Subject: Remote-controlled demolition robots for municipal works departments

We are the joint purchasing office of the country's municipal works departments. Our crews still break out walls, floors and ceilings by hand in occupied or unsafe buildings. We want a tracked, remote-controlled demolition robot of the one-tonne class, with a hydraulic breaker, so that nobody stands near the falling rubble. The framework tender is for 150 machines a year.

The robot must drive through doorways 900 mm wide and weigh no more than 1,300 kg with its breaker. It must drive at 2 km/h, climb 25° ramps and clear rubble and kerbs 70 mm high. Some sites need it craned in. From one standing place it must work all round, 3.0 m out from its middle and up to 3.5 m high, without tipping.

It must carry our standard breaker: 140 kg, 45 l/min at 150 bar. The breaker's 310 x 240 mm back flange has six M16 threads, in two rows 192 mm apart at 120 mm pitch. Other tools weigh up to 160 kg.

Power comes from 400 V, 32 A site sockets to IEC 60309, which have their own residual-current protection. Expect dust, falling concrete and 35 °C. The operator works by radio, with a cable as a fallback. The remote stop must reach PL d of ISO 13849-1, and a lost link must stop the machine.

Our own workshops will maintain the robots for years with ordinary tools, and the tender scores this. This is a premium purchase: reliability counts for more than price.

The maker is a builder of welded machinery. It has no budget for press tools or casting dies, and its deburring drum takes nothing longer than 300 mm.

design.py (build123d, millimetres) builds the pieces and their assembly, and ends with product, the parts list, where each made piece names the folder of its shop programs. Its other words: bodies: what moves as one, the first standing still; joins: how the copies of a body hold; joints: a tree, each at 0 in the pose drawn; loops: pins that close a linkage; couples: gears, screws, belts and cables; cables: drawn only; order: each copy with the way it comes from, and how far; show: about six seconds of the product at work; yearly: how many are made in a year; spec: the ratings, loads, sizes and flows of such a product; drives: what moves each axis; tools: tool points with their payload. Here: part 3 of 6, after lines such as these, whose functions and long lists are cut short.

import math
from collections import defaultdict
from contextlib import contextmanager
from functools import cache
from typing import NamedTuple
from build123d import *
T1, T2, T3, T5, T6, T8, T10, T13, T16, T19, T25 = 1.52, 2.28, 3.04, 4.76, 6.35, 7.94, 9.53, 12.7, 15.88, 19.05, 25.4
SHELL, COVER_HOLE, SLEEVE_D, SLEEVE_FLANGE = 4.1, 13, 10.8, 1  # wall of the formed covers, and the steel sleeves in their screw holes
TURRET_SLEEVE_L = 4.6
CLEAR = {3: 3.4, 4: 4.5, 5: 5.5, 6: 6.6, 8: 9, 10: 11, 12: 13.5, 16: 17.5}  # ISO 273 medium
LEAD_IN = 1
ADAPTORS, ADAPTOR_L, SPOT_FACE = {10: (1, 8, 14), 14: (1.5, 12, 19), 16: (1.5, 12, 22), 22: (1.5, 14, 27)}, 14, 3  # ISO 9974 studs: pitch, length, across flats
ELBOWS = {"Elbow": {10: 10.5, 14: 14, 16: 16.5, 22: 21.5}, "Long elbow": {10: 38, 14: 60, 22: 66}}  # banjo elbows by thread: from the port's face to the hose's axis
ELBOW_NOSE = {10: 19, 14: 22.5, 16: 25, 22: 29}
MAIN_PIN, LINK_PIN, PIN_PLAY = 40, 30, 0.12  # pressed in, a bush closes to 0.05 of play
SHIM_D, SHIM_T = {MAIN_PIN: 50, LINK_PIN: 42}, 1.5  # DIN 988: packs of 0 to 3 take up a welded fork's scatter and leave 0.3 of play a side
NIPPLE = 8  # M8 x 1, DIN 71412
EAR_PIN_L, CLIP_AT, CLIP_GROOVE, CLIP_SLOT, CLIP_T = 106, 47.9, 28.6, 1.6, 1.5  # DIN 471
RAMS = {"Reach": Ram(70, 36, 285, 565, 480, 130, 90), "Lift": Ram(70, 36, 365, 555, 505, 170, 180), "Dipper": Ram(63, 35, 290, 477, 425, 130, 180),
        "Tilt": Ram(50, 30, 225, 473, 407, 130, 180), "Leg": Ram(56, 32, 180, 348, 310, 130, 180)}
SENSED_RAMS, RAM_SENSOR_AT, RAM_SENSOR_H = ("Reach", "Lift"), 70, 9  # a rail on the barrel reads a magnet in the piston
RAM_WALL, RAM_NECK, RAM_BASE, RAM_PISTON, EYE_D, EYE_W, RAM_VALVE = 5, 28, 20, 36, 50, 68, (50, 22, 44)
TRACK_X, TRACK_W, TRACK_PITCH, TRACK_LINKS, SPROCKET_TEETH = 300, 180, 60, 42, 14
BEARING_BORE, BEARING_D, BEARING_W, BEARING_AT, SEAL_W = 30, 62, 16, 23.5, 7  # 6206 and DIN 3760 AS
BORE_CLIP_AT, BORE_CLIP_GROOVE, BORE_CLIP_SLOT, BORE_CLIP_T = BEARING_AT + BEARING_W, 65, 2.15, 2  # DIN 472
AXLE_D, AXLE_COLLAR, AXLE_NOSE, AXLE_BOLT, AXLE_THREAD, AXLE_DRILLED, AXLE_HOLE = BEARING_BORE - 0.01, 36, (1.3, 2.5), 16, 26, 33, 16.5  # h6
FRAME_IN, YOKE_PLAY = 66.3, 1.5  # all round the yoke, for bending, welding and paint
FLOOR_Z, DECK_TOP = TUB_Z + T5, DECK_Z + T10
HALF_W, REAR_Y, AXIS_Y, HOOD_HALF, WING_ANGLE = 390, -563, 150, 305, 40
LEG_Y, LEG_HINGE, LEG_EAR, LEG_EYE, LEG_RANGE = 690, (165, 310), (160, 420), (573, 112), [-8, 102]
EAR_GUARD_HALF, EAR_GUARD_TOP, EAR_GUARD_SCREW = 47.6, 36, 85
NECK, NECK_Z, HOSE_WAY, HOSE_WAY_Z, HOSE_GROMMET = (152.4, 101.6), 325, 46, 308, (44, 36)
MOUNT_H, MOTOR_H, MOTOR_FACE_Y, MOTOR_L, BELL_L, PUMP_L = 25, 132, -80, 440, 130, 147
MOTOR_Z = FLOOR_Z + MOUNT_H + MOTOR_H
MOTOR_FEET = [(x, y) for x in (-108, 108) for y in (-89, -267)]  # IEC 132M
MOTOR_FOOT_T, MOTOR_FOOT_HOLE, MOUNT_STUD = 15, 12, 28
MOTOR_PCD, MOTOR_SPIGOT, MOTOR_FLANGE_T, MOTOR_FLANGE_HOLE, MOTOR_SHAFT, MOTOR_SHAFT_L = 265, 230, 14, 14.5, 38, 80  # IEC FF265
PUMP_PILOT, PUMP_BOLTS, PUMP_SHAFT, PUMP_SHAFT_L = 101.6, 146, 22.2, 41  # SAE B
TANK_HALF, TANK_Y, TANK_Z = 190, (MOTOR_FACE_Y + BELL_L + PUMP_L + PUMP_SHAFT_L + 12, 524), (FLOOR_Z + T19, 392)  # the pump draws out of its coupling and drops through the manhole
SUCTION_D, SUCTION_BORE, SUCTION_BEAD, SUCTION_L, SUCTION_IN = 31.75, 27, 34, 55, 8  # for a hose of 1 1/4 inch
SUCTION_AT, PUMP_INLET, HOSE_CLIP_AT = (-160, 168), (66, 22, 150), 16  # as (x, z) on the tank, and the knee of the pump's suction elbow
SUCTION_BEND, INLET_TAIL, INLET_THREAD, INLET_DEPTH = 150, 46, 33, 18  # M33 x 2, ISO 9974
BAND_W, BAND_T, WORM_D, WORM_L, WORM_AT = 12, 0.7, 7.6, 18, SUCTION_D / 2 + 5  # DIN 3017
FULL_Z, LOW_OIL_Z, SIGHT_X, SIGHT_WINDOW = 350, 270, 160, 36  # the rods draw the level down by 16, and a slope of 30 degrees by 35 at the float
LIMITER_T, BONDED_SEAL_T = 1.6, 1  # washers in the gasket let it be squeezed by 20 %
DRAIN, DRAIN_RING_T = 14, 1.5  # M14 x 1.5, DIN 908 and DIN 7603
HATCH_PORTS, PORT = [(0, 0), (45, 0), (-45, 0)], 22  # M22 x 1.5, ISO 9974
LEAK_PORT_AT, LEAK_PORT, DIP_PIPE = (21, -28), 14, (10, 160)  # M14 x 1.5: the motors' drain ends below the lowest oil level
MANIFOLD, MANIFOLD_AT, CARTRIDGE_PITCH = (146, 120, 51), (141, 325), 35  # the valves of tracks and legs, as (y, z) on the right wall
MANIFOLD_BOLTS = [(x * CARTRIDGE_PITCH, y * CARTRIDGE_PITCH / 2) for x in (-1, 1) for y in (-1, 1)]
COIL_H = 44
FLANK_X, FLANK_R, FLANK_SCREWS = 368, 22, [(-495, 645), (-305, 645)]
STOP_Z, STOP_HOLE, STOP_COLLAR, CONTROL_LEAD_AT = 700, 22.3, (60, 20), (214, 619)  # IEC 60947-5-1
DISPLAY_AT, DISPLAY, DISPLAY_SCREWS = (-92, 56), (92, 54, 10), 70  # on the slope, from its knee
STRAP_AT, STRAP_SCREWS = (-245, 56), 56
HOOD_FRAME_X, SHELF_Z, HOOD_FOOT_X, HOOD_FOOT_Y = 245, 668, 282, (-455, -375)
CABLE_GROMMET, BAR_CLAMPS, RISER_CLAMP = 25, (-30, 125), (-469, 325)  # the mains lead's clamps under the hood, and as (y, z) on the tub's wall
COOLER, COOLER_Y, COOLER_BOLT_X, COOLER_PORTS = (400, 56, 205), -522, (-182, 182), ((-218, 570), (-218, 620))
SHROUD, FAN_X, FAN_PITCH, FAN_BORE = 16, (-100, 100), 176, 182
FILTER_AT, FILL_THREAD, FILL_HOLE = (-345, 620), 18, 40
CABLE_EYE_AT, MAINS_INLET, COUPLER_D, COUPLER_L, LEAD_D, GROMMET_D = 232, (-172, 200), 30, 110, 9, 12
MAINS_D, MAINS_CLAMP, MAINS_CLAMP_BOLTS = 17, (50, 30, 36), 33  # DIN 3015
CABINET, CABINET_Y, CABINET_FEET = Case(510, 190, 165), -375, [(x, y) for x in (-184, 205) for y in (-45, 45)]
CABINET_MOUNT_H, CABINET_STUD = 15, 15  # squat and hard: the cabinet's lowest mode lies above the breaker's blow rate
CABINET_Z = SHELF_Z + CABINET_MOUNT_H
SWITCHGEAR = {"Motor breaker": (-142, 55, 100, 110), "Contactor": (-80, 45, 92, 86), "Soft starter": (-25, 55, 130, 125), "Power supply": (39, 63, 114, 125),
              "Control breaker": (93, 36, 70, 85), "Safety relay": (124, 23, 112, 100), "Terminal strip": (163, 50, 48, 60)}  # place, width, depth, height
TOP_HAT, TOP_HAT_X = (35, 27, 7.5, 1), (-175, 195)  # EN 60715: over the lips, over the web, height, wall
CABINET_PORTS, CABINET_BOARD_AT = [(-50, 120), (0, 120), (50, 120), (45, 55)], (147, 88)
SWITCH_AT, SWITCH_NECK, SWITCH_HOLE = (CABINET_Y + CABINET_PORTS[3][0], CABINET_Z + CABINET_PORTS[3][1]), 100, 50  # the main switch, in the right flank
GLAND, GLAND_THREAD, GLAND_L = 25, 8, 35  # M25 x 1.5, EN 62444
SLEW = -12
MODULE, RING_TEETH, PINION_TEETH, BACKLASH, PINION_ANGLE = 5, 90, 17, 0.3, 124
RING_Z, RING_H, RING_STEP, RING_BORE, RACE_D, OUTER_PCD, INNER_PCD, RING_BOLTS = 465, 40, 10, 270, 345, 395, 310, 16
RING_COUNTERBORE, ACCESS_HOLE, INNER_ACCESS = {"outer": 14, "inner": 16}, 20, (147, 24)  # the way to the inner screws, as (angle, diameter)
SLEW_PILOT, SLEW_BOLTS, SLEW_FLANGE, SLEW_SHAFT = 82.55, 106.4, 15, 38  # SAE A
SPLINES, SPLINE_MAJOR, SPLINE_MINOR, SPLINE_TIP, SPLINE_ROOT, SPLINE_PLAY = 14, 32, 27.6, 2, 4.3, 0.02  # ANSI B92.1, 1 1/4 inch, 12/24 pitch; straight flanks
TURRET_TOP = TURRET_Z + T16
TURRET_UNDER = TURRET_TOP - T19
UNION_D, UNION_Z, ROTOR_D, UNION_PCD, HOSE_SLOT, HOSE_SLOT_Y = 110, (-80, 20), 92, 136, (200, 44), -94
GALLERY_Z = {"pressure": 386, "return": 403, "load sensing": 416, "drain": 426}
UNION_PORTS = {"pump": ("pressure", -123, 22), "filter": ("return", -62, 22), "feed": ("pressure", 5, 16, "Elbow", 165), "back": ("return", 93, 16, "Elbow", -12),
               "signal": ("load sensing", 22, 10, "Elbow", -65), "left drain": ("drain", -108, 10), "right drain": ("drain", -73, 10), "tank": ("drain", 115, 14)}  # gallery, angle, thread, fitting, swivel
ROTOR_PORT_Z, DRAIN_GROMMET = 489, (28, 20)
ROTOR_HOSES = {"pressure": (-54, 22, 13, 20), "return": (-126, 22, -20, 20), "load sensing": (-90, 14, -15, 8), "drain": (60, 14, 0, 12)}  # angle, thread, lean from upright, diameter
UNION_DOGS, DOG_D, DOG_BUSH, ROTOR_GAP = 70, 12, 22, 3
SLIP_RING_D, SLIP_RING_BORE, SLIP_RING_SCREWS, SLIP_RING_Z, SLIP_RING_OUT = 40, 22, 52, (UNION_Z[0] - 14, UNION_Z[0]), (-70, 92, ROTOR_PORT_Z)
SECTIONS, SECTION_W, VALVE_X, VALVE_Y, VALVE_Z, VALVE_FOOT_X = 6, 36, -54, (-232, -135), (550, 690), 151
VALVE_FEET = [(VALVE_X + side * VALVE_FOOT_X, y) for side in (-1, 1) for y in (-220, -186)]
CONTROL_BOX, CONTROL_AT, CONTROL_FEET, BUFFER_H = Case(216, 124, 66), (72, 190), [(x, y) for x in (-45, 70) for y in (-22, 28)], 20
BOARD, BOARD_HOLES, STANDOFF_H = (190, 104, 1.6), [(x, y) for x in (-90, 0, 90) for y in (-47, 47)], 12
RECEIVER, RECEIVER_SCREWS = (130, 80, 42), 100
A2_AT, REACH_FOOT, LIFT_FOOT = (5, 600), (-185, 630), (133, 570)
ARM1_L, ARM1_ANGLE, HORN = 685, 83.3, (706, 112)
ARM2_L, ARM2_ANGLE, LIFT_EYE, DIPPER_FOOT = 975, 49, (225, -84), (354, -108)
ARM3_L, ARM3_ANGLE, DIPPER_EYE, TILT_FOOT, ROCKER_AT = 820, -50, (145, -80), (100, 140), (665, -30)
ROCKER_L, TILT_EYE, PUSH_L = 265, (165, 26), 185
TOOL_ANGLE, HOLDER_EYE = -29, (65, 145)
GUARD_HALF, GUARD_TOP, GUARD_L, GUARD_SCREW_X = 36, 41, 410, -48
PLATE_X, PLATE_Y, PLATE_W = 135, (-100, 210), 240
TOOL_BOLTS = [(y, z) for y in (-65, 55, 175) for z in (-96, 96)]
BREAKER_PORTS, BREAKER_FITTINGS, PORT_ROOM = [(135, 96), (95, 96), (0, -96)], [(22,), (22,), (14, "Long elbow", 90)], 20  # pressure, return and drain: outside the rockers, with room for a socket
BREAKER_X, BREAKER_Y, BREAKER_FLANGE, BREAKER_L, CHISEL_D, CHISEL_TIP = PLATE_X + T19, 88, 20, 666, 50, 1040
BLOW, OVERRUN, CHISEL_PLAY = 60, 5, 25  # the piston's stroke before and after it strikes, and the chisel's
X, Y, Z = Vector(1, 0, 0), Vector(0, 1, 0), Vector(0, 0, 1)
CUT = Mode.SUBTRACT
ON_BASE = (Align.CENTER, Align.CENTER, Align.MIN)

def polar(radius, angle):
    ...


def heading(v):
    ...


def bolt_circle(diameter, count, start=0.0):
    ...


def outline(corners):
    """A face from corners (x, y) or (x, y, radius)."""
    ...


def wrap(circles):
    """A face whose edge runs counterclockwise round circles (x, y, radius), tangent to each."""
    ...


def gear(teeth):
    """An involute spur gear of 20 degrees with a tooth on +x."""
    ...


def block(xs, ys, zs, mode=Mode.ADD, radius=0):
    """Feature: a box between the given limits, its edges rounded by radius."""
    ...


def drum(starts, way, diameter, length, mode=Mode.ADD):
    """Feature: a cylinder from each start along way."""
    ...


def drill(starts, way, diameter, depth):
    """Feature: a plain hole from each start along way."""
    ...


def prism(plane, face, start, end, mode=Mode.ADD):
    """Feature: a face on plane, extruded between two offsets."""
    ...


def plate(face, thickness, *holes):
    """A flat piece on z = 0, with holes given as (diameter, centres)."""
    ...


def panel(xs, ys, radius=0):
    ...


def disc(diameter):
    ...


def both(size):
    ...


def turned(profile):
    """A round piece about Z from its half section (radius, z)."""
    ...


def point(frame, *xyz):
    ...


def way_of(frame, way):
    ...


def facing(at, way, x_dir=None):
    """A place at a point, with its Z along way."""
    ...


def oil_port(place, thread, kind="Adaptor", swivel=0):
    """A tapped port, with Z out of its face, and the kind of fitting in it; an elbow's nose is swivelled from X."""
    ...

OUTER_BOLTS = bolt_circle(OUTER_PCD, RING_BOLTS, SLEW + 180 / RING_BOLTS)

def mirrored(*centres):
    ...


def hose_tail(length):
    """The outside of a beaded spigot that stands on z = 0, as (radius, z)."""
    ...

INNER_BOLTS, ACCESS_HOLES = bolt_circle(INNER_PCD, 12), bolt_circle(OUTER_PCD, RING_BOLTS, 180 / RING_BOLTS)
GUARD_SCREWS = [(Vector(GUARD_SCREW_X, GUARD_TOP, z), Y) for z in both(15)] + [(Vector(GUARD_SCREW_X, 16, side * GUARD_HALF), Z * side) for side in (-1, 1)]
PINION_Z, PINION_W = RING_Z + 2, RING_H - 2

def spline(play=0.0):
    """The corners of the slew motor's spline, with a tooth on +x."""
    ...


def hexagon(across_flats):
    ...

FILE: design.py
def make_cover_sleeve(length=SHELL):
    r, bore = SLEEVE_D / 2, 4.2
    return turned([(bore, -length), (r, -length), (r, 0), (9, 0), (9, SLEEVE_FLANGE), (bore, SLEEVE_FLANGE)])


def make_turret_sleeve():
    return make_cover_sleeve(TURRET_SLEEVE_L)


def grommet(hole, way, wall):
    r, bore = hole / 2, way / 2
    return turned([(bore, -wall - 3), (r + 0.8, -wall), (r, -wall), (r, 0), (r + 2.5, 0), (r + 2.5, 3, 2), (bore + 1, 3), (bore, 0)])


def make_grommet():
    return grommet(GROMMET_D, LEAD_D, T6)


def make_hose_grommet():
    return grommet(*HOSE_GROMMET, T10)


def make_drain_grommet():
    return grommet(*DRAIN_GROMMET, T19)


def make_cable_grommet():
    return grommet(CABLE_GROMMET, MAINS_D, T5)

def make_access_plug():
    """Squeezed 3 % in its hole, flush with the plate; pliers draw it by the stem in its cup."""
    r = 1.03 * ACCESS_HOLE / 2
    return turned([(0, -14), (r - LEAD_IN, -14), (r, -12), (r, 0), (r - 3, 0), (r - 3, -9), (2.5, -9), (2.5, 0), (0, 0)])


def make_pivot_shim(size):
    return plate(disc(SHIM_D[size]), SHIM_T, (size + 0.1, [(0, 0)]))


def make_axle_shim():
    return plate(disc(BEARING_BORE), YOKE_PLAY, (17, [(0, 0)]))


def ball_track(play):
    """Where the balls run between a wheel bearing's rings."""
    return [(20 + play, 0), (20 + play, 4), (24 + play, BEARING_W / 2), (20 + play, BEARING_W - 4), (20 + play, BEARING_W)]


def make_bearing_inner_ring():
    return turned([(BEARING_BORE / 2, 0, 1), *ball_track(0), (BEARING_BORE / 2, BEARING_W, 1)])


def make_bearing_outer_ring():
    return turned([(BEARING_D / 2, 0, 1), *ball_track(0.05), (BEARING_D / 2, BEARING_W, 1)])


def make_wheel_seal():
    """Its air side is at z = 0, and its lips lie on the axle."""
    r, lip = BEARING_D / 2 + 0.1, AXLE_D / 2
    return turned([(lip, 0), (r, 0), (r, 1 - SEAL_W), (r - 0.5, -SEAL_W), (r - 2, -SEAL_W), (r - 2, -2), (lip + 3, -2), (lip + 3, -6), (lip + 1, -6), (lip, -5), (lip, -4.5), (lip + 1, -2), (lip, -0.5)])


def make_bore_circlip():
    with BuildPart() as ring:
        with BuildSketch():
            Circle(BORE_CLIP_GROOVE / 2)
            with Locations((0, -1.2)):
                Circle(BORE_CLIP_GROOVE / 2 - 4.3, mode=CUT)
            add(panel(both(11), (-30, -24.5), 1))
            add(panel(both(4), (-BORE_CLIP_GROOVE, 0)), mode=CUT)
            with Locations(*mirrored((7.5, -28))):
                Circle(1.25, mode=CUT)
        extrude(amount=BORE_CLIP_T)
    return ring.part


def make_dog_bush():
    """Squeezed 3 % in the turret's plate; the union's dog slides in it."""
    return plate(disc(1.03 * DOG_BUSH), T19, (DOG_D, [(0, 0)]))


def make_hose_clip():
    r, start = SUCTION_D / 2, [(WORM_AT, -WORM_L / 2, 0)]
    with BuildPart() as clip:
        Cylinder(r + BAND_T, BAND_W)
        drum(start, Y, WORM_D + 2 * BAND_T, WORM_L)
        drill(start, Y, WORM_D, WORM_L)
        block((0, r + BAND_T), (11, 12), both(BAND_W / 2), CUT)
        Hole(r)
    return clip.part


def make_hose_clip_worm():
    with BuildPart() as worm:
        drum([(WORM_AT, -WORM_L / 2, 0)], Y, WORM_D, WORM_L)
        for end, head in ((-1, 6), (1, 1)):
            drum([(WORM_AT, end * WORM_L / 2, 0)], Y * end, WORM_D + 2 * BAND_T, head)
    return worm.part


def make_mains_clamp():
    """Both halves, and the cover plate."""
    length, width, height = MAINS_CLAMP
    with BuildPart() as clamp:
        prism(Plane.XY, panel(both(length / 2), both(width / 2), 3), 0, height + 3)
        drill([(0, -width / 2, height / 2)], Y, MAINS_D - 0.5, width)
        drill(mirrored((MAINS_CLAMP_BOLTS / 2, 0)), Z, CLEAR[6], height + 3)
    return clamp.part


LUG_T, LUG_L = 1, 22


def make_earth_lug():
    with BuildPart() as lug:
        prism(Plane.XY, wrap([(0, 0, 6), (12, 0, 3)]), 0, LUG_T)
        drum([(10, 0, 3.6)], X, 7, LUG_L - 10)
        Hole(6.4 / 2)
    return lug.part


def make_lock_washer():
    with BuildSketch() as face:
        Circle(4.4)
        with PolarLocations(4.7, 12):
            Rectangle(1.6, 1.4)
    return plate(face.sketch, LUG_T, (6.4, [(0, 0)]))


def make_gasket_limiter():
    return plate(disc(12), LIMITER_T, (6.4, [(0, 0)]))


def make_bonded_seal():
    return plate(disc(11), BONDED_SEAL_T, (6.7, [(0, 0)]))


def make_drain_ring():
    return plate(disc(18), DRAIN_RING_T, (DRAIN + 0.2, [(0, 0)]))


def make_drain_plug():
    with BuildPart() as plug:
        add(turned([(0, -12), (DRAIN / 2, -12), (DRAIN / 2, 0), (9.5, 0), (9.5, 3), (0, 3)]))
        prism(Plane.XY, hexagon(6), -4, 3, CUT)
    return plug.part


def make_standoff():
    return plate(disc(4.2), STANDOFF_H, (3, [(0, 0)]))


def make_circlip():
    with BuildPart() as ring:
        with BuildSketch():
            with Locations((0, 0.7)):
                Circle(CLIP_GROOVE / 2 + 2.8)
            add(panel(both(6.1), (-19.1, 0), 1))
            Circle(CLIP_GROOVE / 2, mode=CUT)
            add(panel(both(2.1), (-20, 0)), mode=CUT)
            with Locations(*mirrored((4.1, -16.8))):
                Circle(1, mode=CUT)
        extrude(amount=CLIP_T)
    return ring.part


def fitting(thread, depth, across_flats, height, *top):
    """A screwed fitting: its hexagon stands on z = 0, with a round top given as (radius, z)."""
    with BuildPart() as piece:
        prism(Plane.XY, hexagon(across_flats), 0, height)
        drum([(0, 0, 0)], -Z, thread, depth)
        if top:
            add(turned([(0, height), *top, (0, top[-1][1])]))
    return piece.part


def cone_head(foot):
    return [(r, foot + z) for r, z in ((3, 0), (2.45, 1.4), (2.45, 2.8), (3.25, 3.8), (3.25, 4.9), (1.6, 7.5))]


def make_grease_nipple():
    return fitting(NIPPLE, 5.5, 9, 3, *cone_head(3))


def make_adaptor(size):
    """A straight stud coupling; a hose's nut goes on its nose."""
    _, length, across_flats = ADAPTORS[size]
    with BuildPart() as adaptor:
        add(fitting(size, length, across_flats, ADAPTOR_L / 2, (size / 2 + 1, ADAPTOR_L / 2), (size / 2 + 1, ADAPTOR_L)))
        Hole(size / 2 - 3)
    return adaptor.part


def make_elbow(kind, size):
    """A banjo elbow, whose hollow bolt clamps it at any swivel; its nose points along x."""
    (_, length, across_flats), axis, bore = ADAPTORS[size], ELBOWS[kind][size], size - 6
    top = axis + size / 2 + 2
    with BuildPart() as elbow:
        add(turned([(0, -length), (size / 2, -length), (size / 2, 0), (across_flats / 2 + 0.5, 0), (across_flats / 2 + 0.5, top), (0, top)]))
        prism(Plane.XY, hexagon(across_flats), top, top + ADAPTOR_L / 2)
        drum([Z * axis], X, size + 2, ELBOW_NOSE[size])
        drill([Z * -length], Z, bore + 1, length + top - 3)
        drill([Z * axis], X, bore, ELBOW_NOSE[size])
    return elbow.part


def oil_ports(ports):
    """Feature: tapped ports, each with its spot face."""
    for place, size, _ in ports:
        _, length, across_flats = ADAPTORS[size]
        drill([place.position], way_of(place, Z), 1.2 * across_flats, SPOT_FACE + 1)
        drill([place.position], way_of(place, -Z), size, length + 1)


def make_sight_glass():
    with BuildPart() as glass:
        add(fitting(PORT, 9, 27, 8))
        drill([Z * 8], -Z, 17, 2)
    return glass.part


def make_cable_gland():
    with BuildPart() as gland:
        add(fitting(GLAND, GLAND_THREAD, 30, 6, (13, 6), (13, 10), (15, 10), (15, GLAND_L - GLAND_THREAD, 5), (9, GLAND_L - GLAND_THREAD)))
        Hole(MAINS_D / 2)
    return gland.part


def make_blind_plug():
    return fitting(GLAND, GLAND_THREAD, 28, 5)


LID_PLUG_L = 40


def make_lid_plug():
    return fitting(GLAND, GLAND_THREAD, 28, 4, (13, 4), (13, 20), (10, 22), (8, LID_PLUG_L))


def make_fill_coupling():
    """On a long nipple from the filter's head: fresh oil goes through the filter into the tank, however the turret stands."""
    reach = FLANK_X - HOOD_FRAME_X + T5
    with BuildPart() as coupling:
        add(turned([(0, -12), (FILL_THREAD / 2, -12), (FILL_THREAD / 2, 0), (11, 0), (11, reach - 26), (15, reach - 26), (15, reach, 3), (0, reach)]))
        prism(Plane.XY, hexagon(27), reach - 40, reach - 28)
    return coupling.part


def make_breather():
    return fitting(PORT, 12, 27, 8, (10, 8), (10, 12), (20, 12), (20, 32, 4))


def make_level_switch():
    with BuildPart() as switch:
        add(fitting(PORT, 12, 27, 8, (9, 8), (9, 24)))
        trip = TANK_Z[1] + T10 + LIMITER_T + T8 - LOW_OIL_Z
        drum([(0, 0, 0)], -Z, 8, trip + 30)
        drum([(0, 0, 13 - trip)], -Z, 18, 26)  # float
    return switch.part


def make_return_elbow():
    with BuildPart() as elbow:
        add(fitting(PORT, 12, 27, 8, (13, 8), (13, 34, 3)))
        drum([(0, 0, 0)], -Z, 19, 240)  # down pipe
        drill([(0, 0, 26)], -Z, 16, 270)
        drill([(-10, 0, -150 - 15 * k) for k in range(6)], X, 10, 20)  # diffuser
        drill([(0, 0, 17)], -Y, 13, 15)
    return elbow.part


def make_drain_elbow():
    (diameter, length), foot = DIP_PIPE, ADAPTORS[LEAK_PORT][1]
    with BuildPart() as elbow:
        add(make_elbow("Elbow", LEAK_PORT))
        drum([Z * -foot], -Z, diameter, length - foot)
        drill([Z * -foot], -Z, diameter - 2, length)
    return elbow.part


def make_pressure_sensor():
    return fitting(12, 10, 19, 10, (10, 10), (10, 42), (6, 42), (6, 54))


def ram_eye(way):
    """Feature: a bushed cross tube at the origin, with a grease nipple, and its neck toward way."""
    drum([(0, 0, -EYE_W / 2)], Z, EYE_D, EYE_W)
    block((0, way * (RAM_NECK + 2)), both(19), both(21))
    nipple = polar(EYE_D / 2 - 1, 90 + 45 * way)
    add(facing(nipple, nipple) * make_grease_nipple())
    drill([(0, 0, -EYE_W / 2)], Z, LINK_PIN, EYE_W)


EAR_GUARD_PADS = [((EAR_GUARD_SCREW, 0, side * (EAR_GUARD_HALF - T2)), Z * -side) for side in (-1, 1)]


def ram_elbows(name):
    """The ports of a load-holding valve whose hoses have no room to leave its end straight"""
    ram, (_, height, width) = RAMS[name], RAM_VALVE
    valve = Rot(ram.side, 0, 0) * Pos(ram.valve_at, ram.bore / 2 + RAM_WALL)
    if name == "Lift":  # its hoses swing outside the turret's lug
        return {row: oil_port(valve * facing((38 - 26 * row, 10, -width / 2), -Z, X), 14, "Long elbow", 125) for row in (0, 1)}
    swivels = {"Reach": (170, 170), "Tilt": (144, 152), "Dipper": (135, 143)}.get(name, ())
    return {row: oil_port(valve * facing((13 + 24 * row, height, (0.5 - row) * width / 2), Y, X), 14, "Elbow", swivel) for row, swivel in enumerate(swivels)}


@cache
def make_barrel(name):
    ram = RAMS[name]
    r, (length, height, width) = ram.bore / 2 + RAM_WALL, RAM_VALVE
    with BuildPart() as valve:
        block((ram.valve_at, ram.valve_at + length), (0, r + height), both(width / 2), radius=2)  # load-holding valve
        block((ram.tube_end - 48, ram.tube_end - 24), (0, r + 18), both(11), radius=2)
        drum([(ram.valve_at + 10, r + 9, 0)], X, 12, ram.tube_end - ram.valve_at - 45)  # pipe to the rod side
    with BuildPart() as barrel:
        drum([(RAM_NECK, 0, 0)], X, 2 * r, ram.tube_end - RAM_NECK)
        chamfer(barrel.edges().filter_by(GeomType.CIRCLE), 3)
        add(Rot(ram.side, 0, 0) * valve.part)
        if name in SENSED_RAMS:
            block((RAM_SENSOR_AT - 15, RAM_SENSOR_AT + ram.stroke + 15), both(7), (-r - RAM_SENSOR_H, 0), radius=2)
        ram_eye(1)
        oil_ports(ram_elbows(name).values())
        if name == "Leg":
            for pad, way in EAR_GUARD_PADS:
                drum([pad], way, 16, 16)
                drill([pad], way, 6, 12)
        drill([(RAM_NECK + RAM_BASE, 0, 0)], X, ram.bore, ram.stroke + RAM_PISTON)
        drill([(RAM_NECK + RAM_BASE, 0, 0)], X, ram.rod + 0.1, ram.tube_end)
    return barrel.part


@cache
def make_rod(name):
    """The origin is in the rod's eye."""
    ram = RAMS[name]
    tail = RAM_NECK + RAM_BASE - ram.closed
    with BuildPart() as rod:
        drum([(tail, 0, 0)], X, ram.bore - 0.1, RAM_PISTON)
        drum([(tail, 0, 0)], X, ram.rod, -tail - RAM_NECK)
        ram_eye(-1)
        if name == "Tilt":
            prism(Plane.YZ, panel((0, GUARD_TOP - T3), both(GUARD_HALF - T3), 5), *[GUARD_SCREW_X + x for x in both(16)])  # pad for the guard
            for at, way in GUARD_SCREWS:
                drill([at - way * T3], -way, 8, 15)
    return rod.part


def make_motor():
    with BuildPart() as motor:
        add(turned([(0, -MOTOR_L), (129, -MOTOR_L, 25), (129, -345), (110, -345), (110, -MOTOR_FLANGE_T), (150, -MOTOR_FLANGE_T), (150, 0), (MOTOR_SPIGOT / 2, 0), (MOTOR_SPIGOT / 2, 4), (0, 4)]))
        with BuildSketch(Plane.XY.offset(-335)), PolarLocations(118, 24):
            Rectangle(21, 4)
        extrude(amount=290)
        for side in (-1, 1):
            block((side * 60, side * 130), (-MOTOR_H, MOTOR_FOOT_T - MOTOR_H), (-295, -60))
            block((side * 60, side * 85), (-MOTOR_H, -65), (-295, -60))
        block(both(65), (100, 172), (-330, -200), radius=6)  # terminal box
        drill([(x, -MOTOR_H, z) for x, z in MOTOR_FEET], Y, MOTOR_FOOT_HOLE, MOTOR_FOOT_T)
        drill(bolt_circle(MOTOR_PCD, 4, 45), -Z, MOTOR_FLANGE_HOLE, MOTOR_FLANGE_T)
        drill([(0, 0, 4)], -Z, MOTOR_SHAFT + 0.1, 350)
        drill([(0, 0, -69.9)], -Z, 126, 220.2)
    return motor.part


def make_motor_rotor():
    with BuildPart() as rotor:
        drum([(0, 0, -340)], Z, MOTOR_SHAFT, 340 + MOTOR_SHAFT_L)
        drum([(0, 0, -70)], -Z, 125, 220)
        block(both(5), (0, 22), (5, MOTOR_SHAFT_L - 5))  # key
    return rotor.part


def make_coupling():
    start, end, motor_end, pump_end = 30, 118, MOTOR_SHAFT_L + 1, BELL_L - PUMP_SHAFT_L - 1
    with BuildPart() as coupling:
        add(turned([(0, start), (33, start), (33, 60), (40, 60), (40, 104), (28, 104), (28, end), (0, end)]))
        drill([Z * start], Z, MOTOR_SHAFT, motor_end - start)
        block(both(5), (0, 22.3), (start, motor_end), CUT)
        drill([Z * end], -Z, PUMP_SHAFT, end - pump_end)
        block(both(3.2), (0, 14.2), (pump_end, end), CUT)
    return coupling.part


def make_bell_housing():
    with BuildPart() as bell:
        add(turned([(MOTOR_SPIGOT / 2 + 0.05, 0), (150, 0), (150, 16), (117, 16), (95, BELL_L), (PUMP_PILOT / 2 + 0.05, BELL_L), (PUMP_PILOT / 2 + 0.05, BELL_L - 18),
                    (88, BELL_L - 18), (108, 5), (MOTOR_SPIGOT / 2 + 0.05, 5)]))
        drill(bolt_circle(MOTOR_PCD, 4, 45), Z, CLEAR[12], 16)
        drill(mirrored((PUMP_BOLTS / 2, 0, BELL_L)), -Z, 12, 18)
    return bell.part


PUMP_PORT, PUMP_INLET_W = 128, 46
PUMP_PORTS = {"pressure": oil_port(facing((72, 0, PUMP_PORT), X, -Z), 22, "Elbow", -34)}
INLET_PORT = Vector(-PUMP_INLET[0], PUMP_INLET[2] - MOTOR_Z, PUMP_L - PUMP_INLET_W)
INLET_PIPE = MOTOR_FACE_Y + BELL_L + INLET_PORT.Z - PUMP_INLET[1]


def make_pump():
    with BuildPart() as pump:
        prism(Plane.XY, wrap([(PUMP_BOLTS / 2, 0, 15), (0, 4, 56), (-PUMP_BOLTS / 2, 0, 15), (0, -4, 56)]), 0, 14)
        drum([(0, 0, 0)], -Z, PUMP_PILOT, 9.5)
        prism(Plane.XY, panel(both(55), both(58), 28), 14, 110)
        block(both(62), both(62), (110, PUMP_L), radius=8)  # port plate
        block((8, 50), (-82, -50), (30, 140), radius=3)  # load-sensing and power regulator
        prism(Plane.XY, wrap([(-35, -45, 22), (INLET_PORT.X, INLET_PORT.Y, 22)]), INLET_PORT.Z, PUMP_L)  # suction block
        drill([INLET_PORT], Z, INLET_THREAD, INLET_DEPTH + 1)
        drum([(60, 0, PUMP_PORT)], X, 32, 12)  # pressure
        oil_ports(PUMP_PORTS.values())
        drill(mirrored((PUMP_BOLTS / 2, 0)), Z, CLEAR[12], 14)
        drill([(0, 0, -9.5)], Z, PUMP_SHAFT + 0.1, 130)
        drill([(0, 0, 49.9)], Z, 71, 50.2)
    return pump.part


def make_suction_elbow():
    """A long nipple under the pump, with a knee and a hose tail along x"""
    knee = Z * INLET_PIPE
    with BuildPart() as elbow:
        add(fitting(INLET_THREAD, INLET_DEPTH, 36, 10, (SUCTION_D / 2, 10), (SUCTION_D / 2, INLET_PIPE - 20), (19, INLET_PIPE - 20), (19, INLET_PIPE + 20, 3)))
        with Locations(facing(knee, X)):
            add(turned([(0, 0), *hose_tail(INLET_TAIL), (0, INLET_TAIL)]))
        drill([Z * -INLET_DEPTH], Z, SUCTION_BORE - 1, INLET_DEPTH + INLET_PIPE + 15)
        drill([knee], X, SUCTION_BORE, INLET_TAIL)
    return elbow.part


def make_pump_rotor():
    with BuildPart() as rotor:
        drum([(0, 0, -PUMP_SHAFT_L)], Z, PUMP_SHAFT, PUMP_SHAFT_L + 118)
        drum([(0, 0, 50)], Z, 70, 50)  # cylinder block
        block(both(3.2), (0, 14), (2 - PUMP_SHAFT_L, -13))  # key
    return rotor.part


def buffer(diameter, height, thread, stud, socket):
    with BuildPart() as piece:
        Cylinder(diameter / 2, height, align=ON_BASE)
        drum([(0, 0, height)], Z, thread, stud)
        drill([(0, 0, 0)], Z, thread, socket)
    return piece.part


def make_motor_mount():
    return buffer(50, MOUNT_H, 10, MOUNT_STUD, 12)


def make_box_mount():
    return buffer(20, BUFFER_H, 6, 9, 9)


def make_cabinet_mount():
    with BuildPart() as mount:
        Cylinder(25, CABINET_MOUNT_H, align=ON_BASE)
        drum([Z * -CABINET_STUD], Z, 10, CABINET_MOUNT_H + 2 * CABINET_STUD)
    return mount.part


def raceway(play):
    """Where the balls run between the slew ring's two halves."""
    r = RACE_D / 2 + play
    return [(r, 14), (r + 10, 24), (r, 34)]


def make_slew_gear_ring():
    with BuildPart() as ring:
        prism(Plane.XY, gear(RING_TEETH), 0, RING_H)
        add(turned([(0, 0), (RACE_D / 2 + 0.1, 0), *raceway(0.1), (RACE_D / 2 + 0.1, RING_H), (0, RING_H)]), mode=CUT)
        with Locations(*[(*p, RING_H) for p in OUTER_BOLTS]):
            CounterBoreHole(CLEAR[12] / 2, 10, RING_COUNTERBORE["outer"], RING_H)
    return ring.part


INNER_RING_FOOT = 8


def make_slew_inner_ring():
    top, screws = RING_H + RING_STEP, [(*p, INNER_RING_FOOT) for p in INNER_BOLTS]
    with BuildPart() as ring:
        add(turned([(RING_BORE / 2, INNER_RING_FOOT), (RACE_D / 2, INNER_RING_FOOT), *raceway(0), (RACE_D / 2, top), (RING_BORE / 2, top)]))
        drill(screws, Z, CLEAR[12], top)
        drill(screws, Z, 20, RING_COUNTERBORE["inner"])
    return ring.part


SLEW_DROP = TURRET_TOP - PINION_Z - 0.5  # from the motor's flange to its shaft's end
SLEW_MOTOR_PORTS = {"drain": oil_port(Pos(0, 0, 180), 14, "Elbow", -160)}


def make_slew_motor():
    with BuildPart() as motor:
        prism(Plane.XY, wrap([(2, 0, 46), (0, SLEW_BOLTS / 2, 13), (-2, 0, 46), (0, -SLEW_BOLTS / 2, 13)]), 0, SLEW_FLANGE)
        drum([(0, 0, 0)], -Z, SLEW_PILOT - 0.05, 8)
        drum([Z * SLEW_FLANGE], Z, 84, 70)  # brake
        prism(Plane.XY, panel(both(42), both(42), 18), 84, 180)
        block((-72, -40), both(34), (95, 150), radius=2)  # crossover relief valves
        drill([(0, y) for y in both(SLEW_BOLTS / 2)], Z, CLEAR[12], SLEW_FLANGE)
        drill([(0, 0, -8)], Z, SLEW_SHAFT + 0.1, 130)
        drill([(0, 0, 119.9)], Z, 60.2, 35.2)
        oil_ports(SLEW_MOTOR_PORTS.values())
    return motor.part


def make_slew_motor_shaft():
    with BuildPart() as shaft:
        shoulder = PINION_Z + PINION_W - TURRET_TOP
        add(turned([(0, shoulder), (SLEW_SHAFT / 2, shoulder), (SLEW_SHAFT / 2, 120), (30, 120), (30, 155), (0, 155)]))
        prism(Plane.XY, outline(spline(SPLINE_PLAY)), -SLEW_DROP, shoulder)
        drill([(0, 0, -SLEW_DROP)], Z, 8, 20)
    return shaft.part


def round_port(diameter, angle, z):
    """The place of a spot face on the rotary union."""
    return facing(polar(diameter / 2 - SPOT_FACE, angle) + Z * (z - DECK_TOP), polar(1, angle), polar(1, angle + 90))


HOUSING_PORTS = {name: oil_port(round_port(UNION_D, angle, GALLERY_Z[gallery]), *fitted) for name, (gallery, angle, *fitted) in UNION_PORTS.items()}
ROTOR_PORTS = {name: oil_port(round_port(ROTOR_D, angle, ROTOR_PORT_Z), size, "Long elbow", 90 + lean) for name, (angle, size, lean, _) in ROTOR_HOSES.items()}
ROTOR_GLAND = round_port(ROTOR_D, heading(Vector(SLIP_RING_OUT)), ROTOR_PORT_Z)


def make_union_housing():
    low, high = UNION_Z
    with BuildPart() as housing:
        add(turned([(0, low), (UNION_D / 2, low, 4), (UNION_D / 2, 0), (80, 0), (80, 10), (ROTOR_D / 2, 10), (ROTOR_D / 2, high), (30.05, high),
                    (30.05, 12.1), (38, 12.1), (38, 1.9), (30.05, 1.9), (30.05, low + 7.9), (0, low + 7.9)]))
        drill(bolt_circle(UNION_PCD, 4, 45), Z, CLEAR[8], 10)
        Hole(SLIP_RING_BORE / 2 + 0.5)
        drill(mirrored((SLIP_RING_SCREWS / 2, 0, low)), Z, 5, 8)
        oil_ports(HOUSING_PORTS.values())
    return housing.part


def make_union_rotor():
    """Runs in its housing's own bearing, clear of the turret plate, which only turns it: by two dogs in rubber bushes. Its bore is blind, and the slip ring's cable leaves by a gland."""
    low, neck, top = UNION_Z[0] + 8, UNION_Z[1] + 0.1, TURRET_UNDER - ROTOR_GAP - DECK_TOP
    with BuildPart() as rotor:
        add(turned([(0, low), (30, low), (30, 2), (37, 2), (37, 12), (30, 12), (30, neck), (ROTOR_D / 2, neck), (ROTOR_D / 2, top), (0, top)]))
        drum(mirrored((UNION_DOGS / 2, 0, top)), Z, DOG_D, ROTOR_GAP + T16)
        drill([Z * low], Z, SLIP_RING_BORE, top - low - 6)
        mouth, out = [ROTOR_GLAND.position], way_of(ROTOR_GLAND, Z)
        drill(mouth, out, 36, SPOT_FACE + 1)
        drill(mouth, -out, GLAND, GLAND_THREAD + 2)
        drill(mouth, -out, GLAND - 1.5, ROTOR_D / 2 - SPOT_FACE)
        oil_ports(ROTOR_PORTS.values())
    return rotor.part


def make_slip_ring_stator():
    (low, high), bore = SLIP_RING_Z, SLIP_RING_BORE / 2 + 0.05
    with BuildPart() as stator:
        add(turned([(0, low), (SLIP_RING_D / 2, low, 1), (SLIP_RING_D / 2, high - 3), (32, high - 3), (32, high), (bore, high), (bore, low + 3), (0, low + 3)]))
        drill(mirrored((SLIP_RING_SCREWS / 2, 0, high)), -Z, CLEAR[5], 3)
    return stator.part


def make_slip_ring_rotor():
    with BuildPart() as rotor:
        drum([Z * (SLIP_RING_Z[0] + 3)], Z, SLIP_RING_BORE + 0.04, 50)
    return rotor.part


def section_x(k):
    return VALVE_X + (k - (SECTIONS - 1) / 2) * SECTION_W


WORK_PORTS, COIL_Z, END_PLATE_X = (-158, -205), (592, 650), 122
OUTLET_X, INLET_X = VALVE_X - END_PLATE_X, VALVE_X + END_PLATE_X
GAUGE_PORT, MAIN_PORTS_AT = (INLET_X + 14, -183, 660), (-210, 588)
SECTION = {name: k for k, name in enumerate(("slew", "reach", "tool", "tilt", "dipper", "lift"))}


def work_port(name, row):
    return Pos(section_x(SECTION[name]), WORK_PORTS[row], VALVE_Z[1] + 22)


VALVE_PORTS = {"pressure": oil_port(facing((INLET_X + 14, *MAIN_PORTS_AT), X, Z), 22, "Long elbow", 31), "return": oil_port(facing((OUTLET_X - 14, *MAIN_PORTS_AT), -X, Z), 22, "Elbow", 22)}
VALVE_PORTS |= {f"{name} {row}": oil_port(work_port(name, row), 14, "Elbow", swivels[row]) for name, swivels in (("slew", (198, 220)), ("lift", (-30, -20))) for row in (0, 1)}


def make_valve_block():
    with BuildPart() as valves:
        block((OUTLET_X, INLET_X), (VALVE_Y[0] + 3, VALVE_Y[1] - 3), (VALVE_Z[0] + 3, VALVE_Z[1] - 3))
        with Locations(*[(section_x(k), sum(VALVE_Y) / 2, VALVE_Z[0]) for k in range(SECTIONS)]):
            Box(SECTION_W - 1.5, VALVE_Y[1] - VALVE_Y[0], VALVE_Z[1] - VALVE_Z[0], align=ON_BASE)
        for side in (-1, 1):  # inlet and end plates, with feet
            faces, foot = [VALVE_X + side * (END_PLATE_X + x) for x in (-13, 14)], (VALVE_Y[0], -147)
            block(faces, VALVE_Y, VALVE_Z)
            block(faces, foot, (TURRET_TOP, VALVE_Z[0]))
            block([VALVE_X + side * x for x in (END_PLATE_X, VALVE_FOOT_X + 12)], foot, (TURRET_TOP, TURRET_TOP + 12))
        drum([(section_x(k), y, VALVE_Z[1]) for k in range(SECTIONS) for y in WORK_PORTS], Z, 22, 22)
        drum([(section_x(k), VALVE_Y[0], z) for k in range(SECTIONS) for z in COIL_Z], -Y, 32, 50)
        with Locations(*[(section_x(k), VALVE_Y[0] - 28, z + 19) for k in range(SECTIONS) for z in COIL_Z]):
            Box(16, 20, 16)  # keyed coil plugs
        drill([(*p, TURRET_TOP) for p in VALVE_FEET], Z, CLEAR[8], 12)
        drill([GAUGE_PORT], -X, 12, 12)
        oil_ports(VALVE_PORTS.values())
    return valves.part


MANIFOLD_PLUG = (-50, -MANIFOLD[1] / 2 - 25, 36)
MANIFOLD_PORTS = {name: oil_port(facing((MANIFOLD[0] / 2, y, 25), X, Z), *fitted)
                  for name, y, *fitted in (("right track 0", -13, 14), ("right track 1", 13, 14), ("pressure", -43, 16), ("return", 43, 16, "Elbow", -5))}
MANIFOLD_PORTS |= {name: oil_port(facing((x, -MANIFOLD[1] / 2, 21), -Y, Z), *fitted) for name, x, *fitted in (("left track 0", 45, 14), ("left track 1", 17, 14), ("signal out", -12, 10, "Long elbow", -10))}
MANIFOLD_PORTS |= {f"rear leg {column} {row}": oil_port(facing((54 - 26 * row, MANIFOLD[1] / 2, 38 - 24 * column), Y, X), 10, kind) for row, kind in enumerate(ELBOWS) for column in (0, 1)}
MANIFOLD_PORTS |= {f"front leg {k % 2} {k // 2}": oil_port(facing((-21 * k, MANIFOLD[1] / 2, 41 - 10 * k), Y, -X), 10, "Long elbow", 25) for k in range(4)}
MANIFOLD_PORTS["signal in"] = oil_port(facing((-MANIFOLD[0] / 2, 43, 25), -X, Z), 10, "Elbow", -41)


def make_chassis_valves():
    """A manifold with its back on z = 0; its twelve coils are wired to one keyed plug."""
    length, height, depth = MANIFOLD
    with BuildPart() as valves:
        block(both(length / 2), both(height / 2), (0, depth), radius=2)
        with Locations(Z * depth), GridLocations(CARTRIDGE_PITCH, CARTRIDGE_PITCH, 4, 3):
            Cylinder(15, COIL_H, align=ON_BASE)
        drum([MANIFOLD_PLUG], Y, 26, 27)
        drill(MANIFOLD_BOLTS, Z, CLEAR[8], depth)
        oil_ports(MANIFOLD_PORTS.values())
    return valves.part


def make_radio_receiver():
    with BuildPart() as radio:
        block(both(RECEIVER[0] / 2), both(RECEIVER[1] / 2), (0, RECEIVER[2]), radius=5)
        drum([(-45, -15, RECEIVER[2])], Z, 14, 16)
        drum([(-45, -15, RECEIVER[2])], Z, 7, 120)  # aerial
        drill(mirrored((RECEIVER_SCREWS / 2, 0)), Z, 5, 10)
    return radio.part


def terminal_at(name, pole, row):
    """A terminal's screw, which faces the cabinet's opening."""
    _, width, depth, height = SWITCHGEAR[name]
    return Vector((pole - 1) * 0.3 * width, -0.7 * depth, row * (height / 2 - 9))


def entry_at(name, pole, row):
    """Where the wire goes in, under that screw."""
    return terminal_at(name, pole, row) + Vector(0, 10, 9 * row)

def make_mounting_rail():
    """Its lips' faces are at y = 0, and its web lies on the cabinet's floor."""
    lips, web, height, wall = TOP_HAT
    half = [(height, web / 2), (wall, web / 2), (wall, lips / 2), (0, lips / 2), (0, web / 2 - wall), (height - wall, web / 2 - wall)]
    with BuildPart() as rail:
        prism(Plane.YZ, outline(half + [(y, -z) for y, z in half[::-1]]), *TOP_HAT_X)
    return rail.part


def make_switchgear(name):
    """A module whose back, at y = 0, clips over the rail's lips."""
    (_, width, depth, height), lip, wall = SWITCHGEAR[name], TOP_HAT[0] / 2, TOP_HAT[3]
    with BuildPart() as unit:
        block(both(width / 2), (-0.7 * depth, 0), both(height / 2), radius=1.5)
        block(both(width / 2 - 1), (-depth, -1), both(min(22.5, height / 2 - 14)), radius=1.5)
        drill([terminal_at(name, pole, row) for pole in range(3) for row in (-1, 1)], Y, 5, 6)
        for side in (-1, 1):
            drill([entry_at(name, pole, side) for pole in range(3)], Z * -side, 5, 6)
            catch = [(-1, lip), (wall, lip), (wall, lip - 0.6), (5, lip + 0.6), (5, lip + 1.5), (-1, lip + 1.5)]
            prism(Plane.YZ, outline([(y, side * z) for y, z in catch]), *both(width / 2 - 3))
    return unit.part


def switch_terminal(pole, row):
    """Where a wire goes in: the line's on the upper deck, the load's between them on the lower."""
    return Vector(15 * (pole - 1) + 3.75 * row, 23 if row > 0 else 4, -T6 - 42 + 6 * row)


def make_main_switch():
    """The contact block, inside the cabinet's end, whose outer face is z = 0."""
    with BuildPart() as switch:
        block(both(26), both(32), (-T6 - 36, -T6), radius=1.5)
        block(both(25), both(14), (-T6 - 48, -T6 - 1), radius=1.5)
        entries = [switch_terminal(pole, row) for pole in range(3) for row in (-1, 1)]
        drill(entries, Z, 5, 6)
        drill([p + Vector(0, 4, 6) for p in entries], Y, 5, 6)  # the screws face the cabinet's opening
        drill([Z * -T6], -Z, GLAND, 10)
    return switch.part


def make_main_switch_neck():
    with BuildPart() as neck:
        add(fitting(GLAND, 15, 30, 6, (11, 6), (11, SWITCH_NECK - 8), (22, SWITCH_NECK - 8), (22, SWITCH_NECK)))
        drill([(0, 0, 0)], Z, 8.1, SWITCH_NECK)
    return neck.part


def make_main_switch_knob():
    with BuildPart() as knob:
        add(turned([(0, 0.1), (4, 0.1), (4, SWITCH_NECK + 0.1), (22, SWITCH_NECK + 0.1), (22, SWITCH_NECK + 14, 2), (0, SWITCH_NECK + 14)]))
        block(both(5), both(21), (SWITCH_NECK + 10, SWITCH_NECK + 34), radius=3)
        drill([(-5, 10, SWITCH_NECK + 24)], X, 8, 10)  # for a padlock
    return knob.part


FAN_SCREWS = [(fan + x, COOLER[1] / 2 + SHROUD, z - COOLER[2] / 2) for fan in FAN_X for x in both(FAN_PITCH / 2) for z in both(FAN_PITCH / 2)]


def make_oil_cooler():
    """Hangs from z = 0. Its shroud spreads the fans' air over the whole core."""
    (length, depth, height), core = COOLER, COOLER[0] - 70
    with BuildPart() as cooler:
        block(both(length / 2), (-depth / 2, depth / 2 + SHROUD), (-height, 0), radius=3)
        with Locations(*[(0, 0, -height / 2 + 13 * (k - 5.5)) for k in range(12)]):
            Box(core, depth, 8, mode=CUT)  # air ways between the oil plates
        block(both(length / 2 - 4), (depth / 2, depth / 2 + SHROUD - 2), [z - height / 2 for z in both(80)], CUT)
        drill([(x, depth / 2, -height / 2) for x in FAN_X], Y, FAN_BORE, SHROUD)
        with Locations(*[(x - math.copysign(4, x), 0, z - SHELF_Z + T5) for x, z in COOLER_PORTS]):
            Box(36, 28, 28)  # elbows
        drill([(x, 0, 0) for x in COOLER_BOLT_X], -Z, 8, 16)
        drill(FAN_SCREWS, -Y, 6, 14)
    return cooler.part


def make_fan_housing():
    with BuildPart() as fan:
        prism(Plane.XY, panel(both(98), both(98), 10), 0, 10)
        drum([(0, 0, 0)], Z, 190, 44)
        drill([(0, 0, 0)], Z, FAN_BORE, 44)
        with Locations((0, 0, 41)):
            Box(186, 10, 6)
            Box(10, 186, 6)
        with BuildSketch(Plane.XY.offset(41)):  # finger guard
            for radius in range(84, 40, -9):
                Circle(radius)
                Circle(radius - 2, mode=CUT)
        extrude(amount=3)
        drum([(0, 0, 30.1)], Z, 76, 30)
        drill([(0, 0, 30.1)], Z, 8.1, 20)
        drill([(x, y) for x in both(FAN_PITCH / 2) for y in both(FAN_PITCH / 2)], Z, CLEAR[6], 10)
    return fan.part


def make_fan_wheel():
    with BuildPart() as wheel:
        drum([(0, 0, 5)], Z, 70, 25)
        drum([(0, 0, 30)], Z, 8, 20)
        with PolarLocations(59, 7), Locations((0, 0, 17.5)):
            Box(56, 40, 2, rotation=(28, 0, 0))
    return wheel.part


FILTER_HEAD = 80
FILTER_PORTS = {"inlet": oil_port(facing((-FILTER_HEAD, -20, 0), -X, -Z), 22, "Elbow", -20)}


def make_return_filter():
    """Its head's back is at x = 0."""
    with BuildPart() as unit:
        block((-FILTER_HEAD, 0), both(40), both(22), radius=4)
        with Locations((-42, 0, 0)):
            add(turned([(0, -140), (37, -140, 12), (37, -20), (0, -20)]))
        drill([(0, y, 0) for y in both(22)], -X, 8, 16)
        drill([(0, 0, 0)], -X, FILL_THREAD, 14)
        oil_ports(FILTER_PORTS.values())
    return unit.part


def make_stop_button_body():
    """A collar round the head wards off falling rubble."""
    r, high = STOP_COLLAR[0] / 2, STOP_COLLAR[1]
    return turned([(0, -13), (11, -13), (11, 0), (r, 0), (r - 1, high, 1.2), (r - 4, high, 1.2), (r - 5, 3), (14.75, 3), (14.75, 11, 1.2), (9.15, 11), (9.15, 5), (0, 5)])


def make_stop_button_head():
    return turned([(0, 10), (9, 10), (9, 20), (20, 20, 1.5), (20, 39, 9.5), (0, 39)])


def make_stop_button_nut():
    return turned([(11, -6), (14.5, -6), (14.5, 0), (11, 0)])


def make_stop_button_contacts():
    with BuildPart() as contacts:
        block(both(14.75), both(14.75), (-19, -13))
        block(both(19), both(10), (-47, -19))
    return contacts.part


def make_display():
    with BuildPart() as display:
        prism(Plane.XY, panel(both(DISPLAY[0] / 2), both(DISPLAY[1] / 2), 5), 0, DISPLAY[2])
        prism(Plane.XY, panel(both(DISPLAY[0] / 2 - 16), both(DISPLAY[1] / 2 - 9), 2), DISPLAY[2] - 1.5, DISPLAY[2], CUT)
        drill(mirrored((DISPLAY_SCREWS / 2, 0)), Z, 5, 8.5)
    return display.part


def make_lid_strap():
    end = STRAP_SCREWS / 2
    with BuildPart() as strap:
        prism(Plane.YZ, outline([(-end - 12, 0), (10 - end, 0), (20 - end, 9, 10), (end - 20, 9, 10), (end - 10, 0), (end + 12, 0), (end + 8, 15, 8), (-end - 8, 15, 8)]), *both(9))
        drill([(0, y) for y in both(end)], Z, 5, 10)
    return strap.part


def make_mains_plug():
    """IEC 60309, 32 A; its lead enters at z = 0."""
    with BuildPart() as plug:
        add(turned([(0, 0), (13, 0), (15, -22), (24, -34), (29, -95), (33, -97), (33, -104), (28.6, -104), (28.6, -150), (25, -150), (25, -108), (0, -108)]))
        drum([(*p, -108) for p in bolt_circle(30, 5)], -Z, 6, 38)
    return plug.part


def make_lead_coupler():
    r, bore = COUPLER_D / 2, LEAD_D / 2
    half = [(bore, COUPLER_L / 2), (7, COUPLER_L / 2), (r - 3, 35), (r - 3, 16), (r, 14)]
    return turned(half + [(radius, -z) for radius, z in half[::-1]])


BREAKER_BODY = [(BREAKER_FLANGE, -92, 117, 76), (235, -82, 103, 74), (345, -66, 66, 60), (470, -66, 66, 60)]  # x, lowest y, highest y, half width
PISTON_AT, PISTON_L, PISTON_D, STRIKER_D, STRIKE_AT = 105, 170, 56, 40, 360  # pressed on the work, the chisel stops on a shoulder at STRIKE_AT
RETAINER_AT, RETAINER_D, RETAINER_GRIP, RETAINER_L, CHISEL_FLATS = 520, 26, 0.02, 148, 40
RETAINERS = [(RETAINER_AT, y, -RETAINER_L / 2) for y in both(CHISEL_FLATS / 2 + RETAINER_D / 2 + 0.1)]
TOOL_PORTS = {k: oil_port(facing((0, y - BREAKER_Y, z), -X, Z), *fitted) for k, ((y, z), fitted) in enumerate(zip(BREAKER_PORTS, BREAKER_FITTINGS))}
BREAKER_PLUGS, BREAKER_PLUG_Z = [(70, 5, 38), (198, -10, 38), (116, 78, 26), (92, -52, 26)], 88  # x, y, diameter
FLUTE, FLUTE_DEPTH, HEAD_X, HEAD_HALF, HEAD_BAND = [(262, 28, 26), (420, 8, 18)], 6, (462, 606), (79, 71), 20


def make_breaker_body():
    with BuildPart() as body:
        for x, low, high, half in BREAKER_BODY:
            with BuildSketch(Plane.YZ.offset(x)):
                add(panel((low, high), both(half), 24))
        loft(ruled=True)
        floor = [(x, half - FLUTE_DEPTH) for x, _, _, half in BREAKER_BODY]
        with BuildPart(mode=CUT):  # a flute along each side
            prism(Plane.XY, wrap(FLUTE), *both(PLATE_W / 2))
            prism(Plane.XZ, outline(floor + [(x, -z) for x, z in floor[::-1]]), *both(PLATE_W / 2), CUT)
        prism(Plane.YZ, panel([y - BREAKER_Y for y in PLATE_Y], both(PLATE_W / 2), 15), 0, BREAKER_FLANGE)
        block(HEAD_X, *map(both, HEAD_HALF), radius=22)  # tool head, with a band round it and a rib along each side
        prism(Plane.YZ, panel(*[both(half + 4) for half in HEAD_HALF], 26), HEAD_X[0] - 2, HEAD_X[0] + HEAD_BAND)
        block((HEAD_X[0] + 4, HEAD_X[1] - 24), both(11), both(HEAD_HALF[1] + 6), radius=4)
        with Locations(facing((600, 0, 0), X)):
            add(turned([(0, 0), (60, 0), (48, BREAKER_L - 600, 8), (0, BREAKER_L - 600)]))
        with Locations(facing((165, -70, 0), -Y)):  # accumulator, with its four bolts
            add(turned([(0, 0), (72, 0), (72, 50, 6), (48, 54), (32, 72, 20), (0, 72)]))
            drum([(*p, 45) for p in bolt_circle(118, 4, 45)], Z, 18, 18)
        prism(Plane.XY, outline([(112, -62, 12), (175, -62, 12), (232, -10, 16), (150, 62, 16), (112, 62, 12)]), *both(83))  # valve housing
        for x, y, diameter in BREAKER_PLUGS:
            drum([(x, y, -BREAKER_PLUG_Z)], Z, diameter, 2 * BREAKER_PLUG_Z)
            for side in (-1, 1):
                prism(Plane.XY, Pos(x, y) * hexagon(diameter // 2), side * (BREAKER_PLUG_Z - 8), side * BREAKER_PLUG_Z, CUT)
        drill([(0, y - BREAKER_Y, z) for y, z in TOOL_BOLTS], X, 16, BREAKER_FLANGE)
        drill([(PISTON_AT - BLOW, 0, 0)], X, PISTON_D + 0.1, PISTON_L + BLOW + OVERRUN)
        drill([(PISTON_AT, 0, 0)], X, STRIKER_D + 0.1, BREAKER_L)
        drill([(STRIKE_AT, 0, 0)], X, CHISEL_D + 0.2, BREAKER_L)
        drill(RETAINERS, Z, RETAINER_D, RETAINER_L)
        oil_ports(TOOL_PORTS.values())
    return body.part


def make_breaker_piston():
    with BuildPart() as piston:
        drum([(PISTON_AT + OVERRUN, 0, 0)], X, PISTON_D, PISTON_L)
        drum([(PISTON_AT + OVERRUN, 0, 0)], X, STRIKER_D, STRIKE_AT - PISTON_AT)
    return piston.part


def make_retainer_bar():
    """Driven out to change the chisel."""
    return plate(disc(RETAINER_D + RETAINER_GRIP), RETAINER_L)


def make_chisel():
    head, catch = STRIKE_AT + CHISEL_PLAY, math.sqrt((RETAINER_D / 2) ** 2 - (RETAINERS[1][1] - CHISEL_D / 2) ** 2)
    with BuildPart() as chisel:
        with Locations(facing((0, 0, 0), X)):
            add(turned([(0, head), (CHISEL_D / 2, head), (CHISEL_D / 2, CHISEL_TIP - 150), (14, CHISEL_TIP - 25), (3, CHISEL_TIP), (0, CHISEL_TIP)]))
        for side in (-1, 1):
            block((RETAINER_AT - catch, RETAINER_AT + RETAINER_D / 2 + CHISEL_PLAY), (side * CHISEL_FLATS / 2, side * CHISEL_D), both(CHISEL_D), CUT)
    return chisel.part


def link(frame, at, angle=0.0):
    return frame * Pos(Vector(at)) * Rot(0, 0, angle)


TURRET = Pos(0, AXIS_Y, 0) * Rot(0, 0, SLEW)
ARM_PLANE = TURRET * Rot(90, 0, 0)
ARM1 = link(ARM_PLANE, A2_AT, ARM1_ANGLE)
ARM2 = link(ARM1, (ARM1_L, 0), ARM2_ANGLE - ARM1_ANGLE)
ARM3 = link(ARM2, (ARM2_L, 0), ARM3_ANGLE - ARM2_ANGLE)
HOLDER = link(ARM3, (ARM3_L, 0), TOOL_ANGLE - ARM3_ANGLE)
BREAKER = link(HOLDER, (BREAKER_X, BREAKER_Y))
DIAGONAL = point(ARM3.inverse() * HOLDER, HOLDER_EYE) - Vector(ROCKER_AT)
ROCKER = link(ARM3, ROCKER_AT, heading(DIAGONAL) + math.degrees(math.acos((ROCKER_L**2 + DIAGONAL.length**2 - PUSH_L**2) / (2 * ROCKER_L * DIAGONAL.length))))
PUSH = link(ROCKER, (ROCKER_L, 0), heading(point(ROCKER.inverse() * HOLDER, HOLDER_EYE) - X * ROCKER_L))
TRACKS = {"left": facing((-TRACK_X, 0, 0), X, Y), "right": facing((TRACK_X, 0, 0), X, Y)}
BRACKETS = {"rear": facing((0, -LEG_Y, 0), -Y, X), "front": facing((0, LEG_Y, 0), Y, -X)}
MOTOR = facing((0, MOTOR_FACE_Y, MOTOR_Z), Y, -X)
SUCTION_CORNER = Vector(SUCTION_AT[0], PUMP_INLET[1], SUCTION_AT[1])
SUCTION_ELBOW = facing(Vector(PUMP_INLET) + Y * INLET_PIPE, -Y, SUCTION_CORNER - Vector(PUMP_INLET))
CABINET_AT, CONTROL_BOX_AT = Pos(0, CABINET_Y, CABINET_Z) * Rot(0, 0, 180), TURRET * Pos(*CONTROL_AT, TURRET_TOP + BUFFER_H)
BOARDS = {"turret": CONTROL_BOX_AT, "chassis": CABINET_AT * facing((CABINET_BOARD_AT[0], -CABINET.width / 2, CABINET_BOARD_AT[1]), Y, -X)}
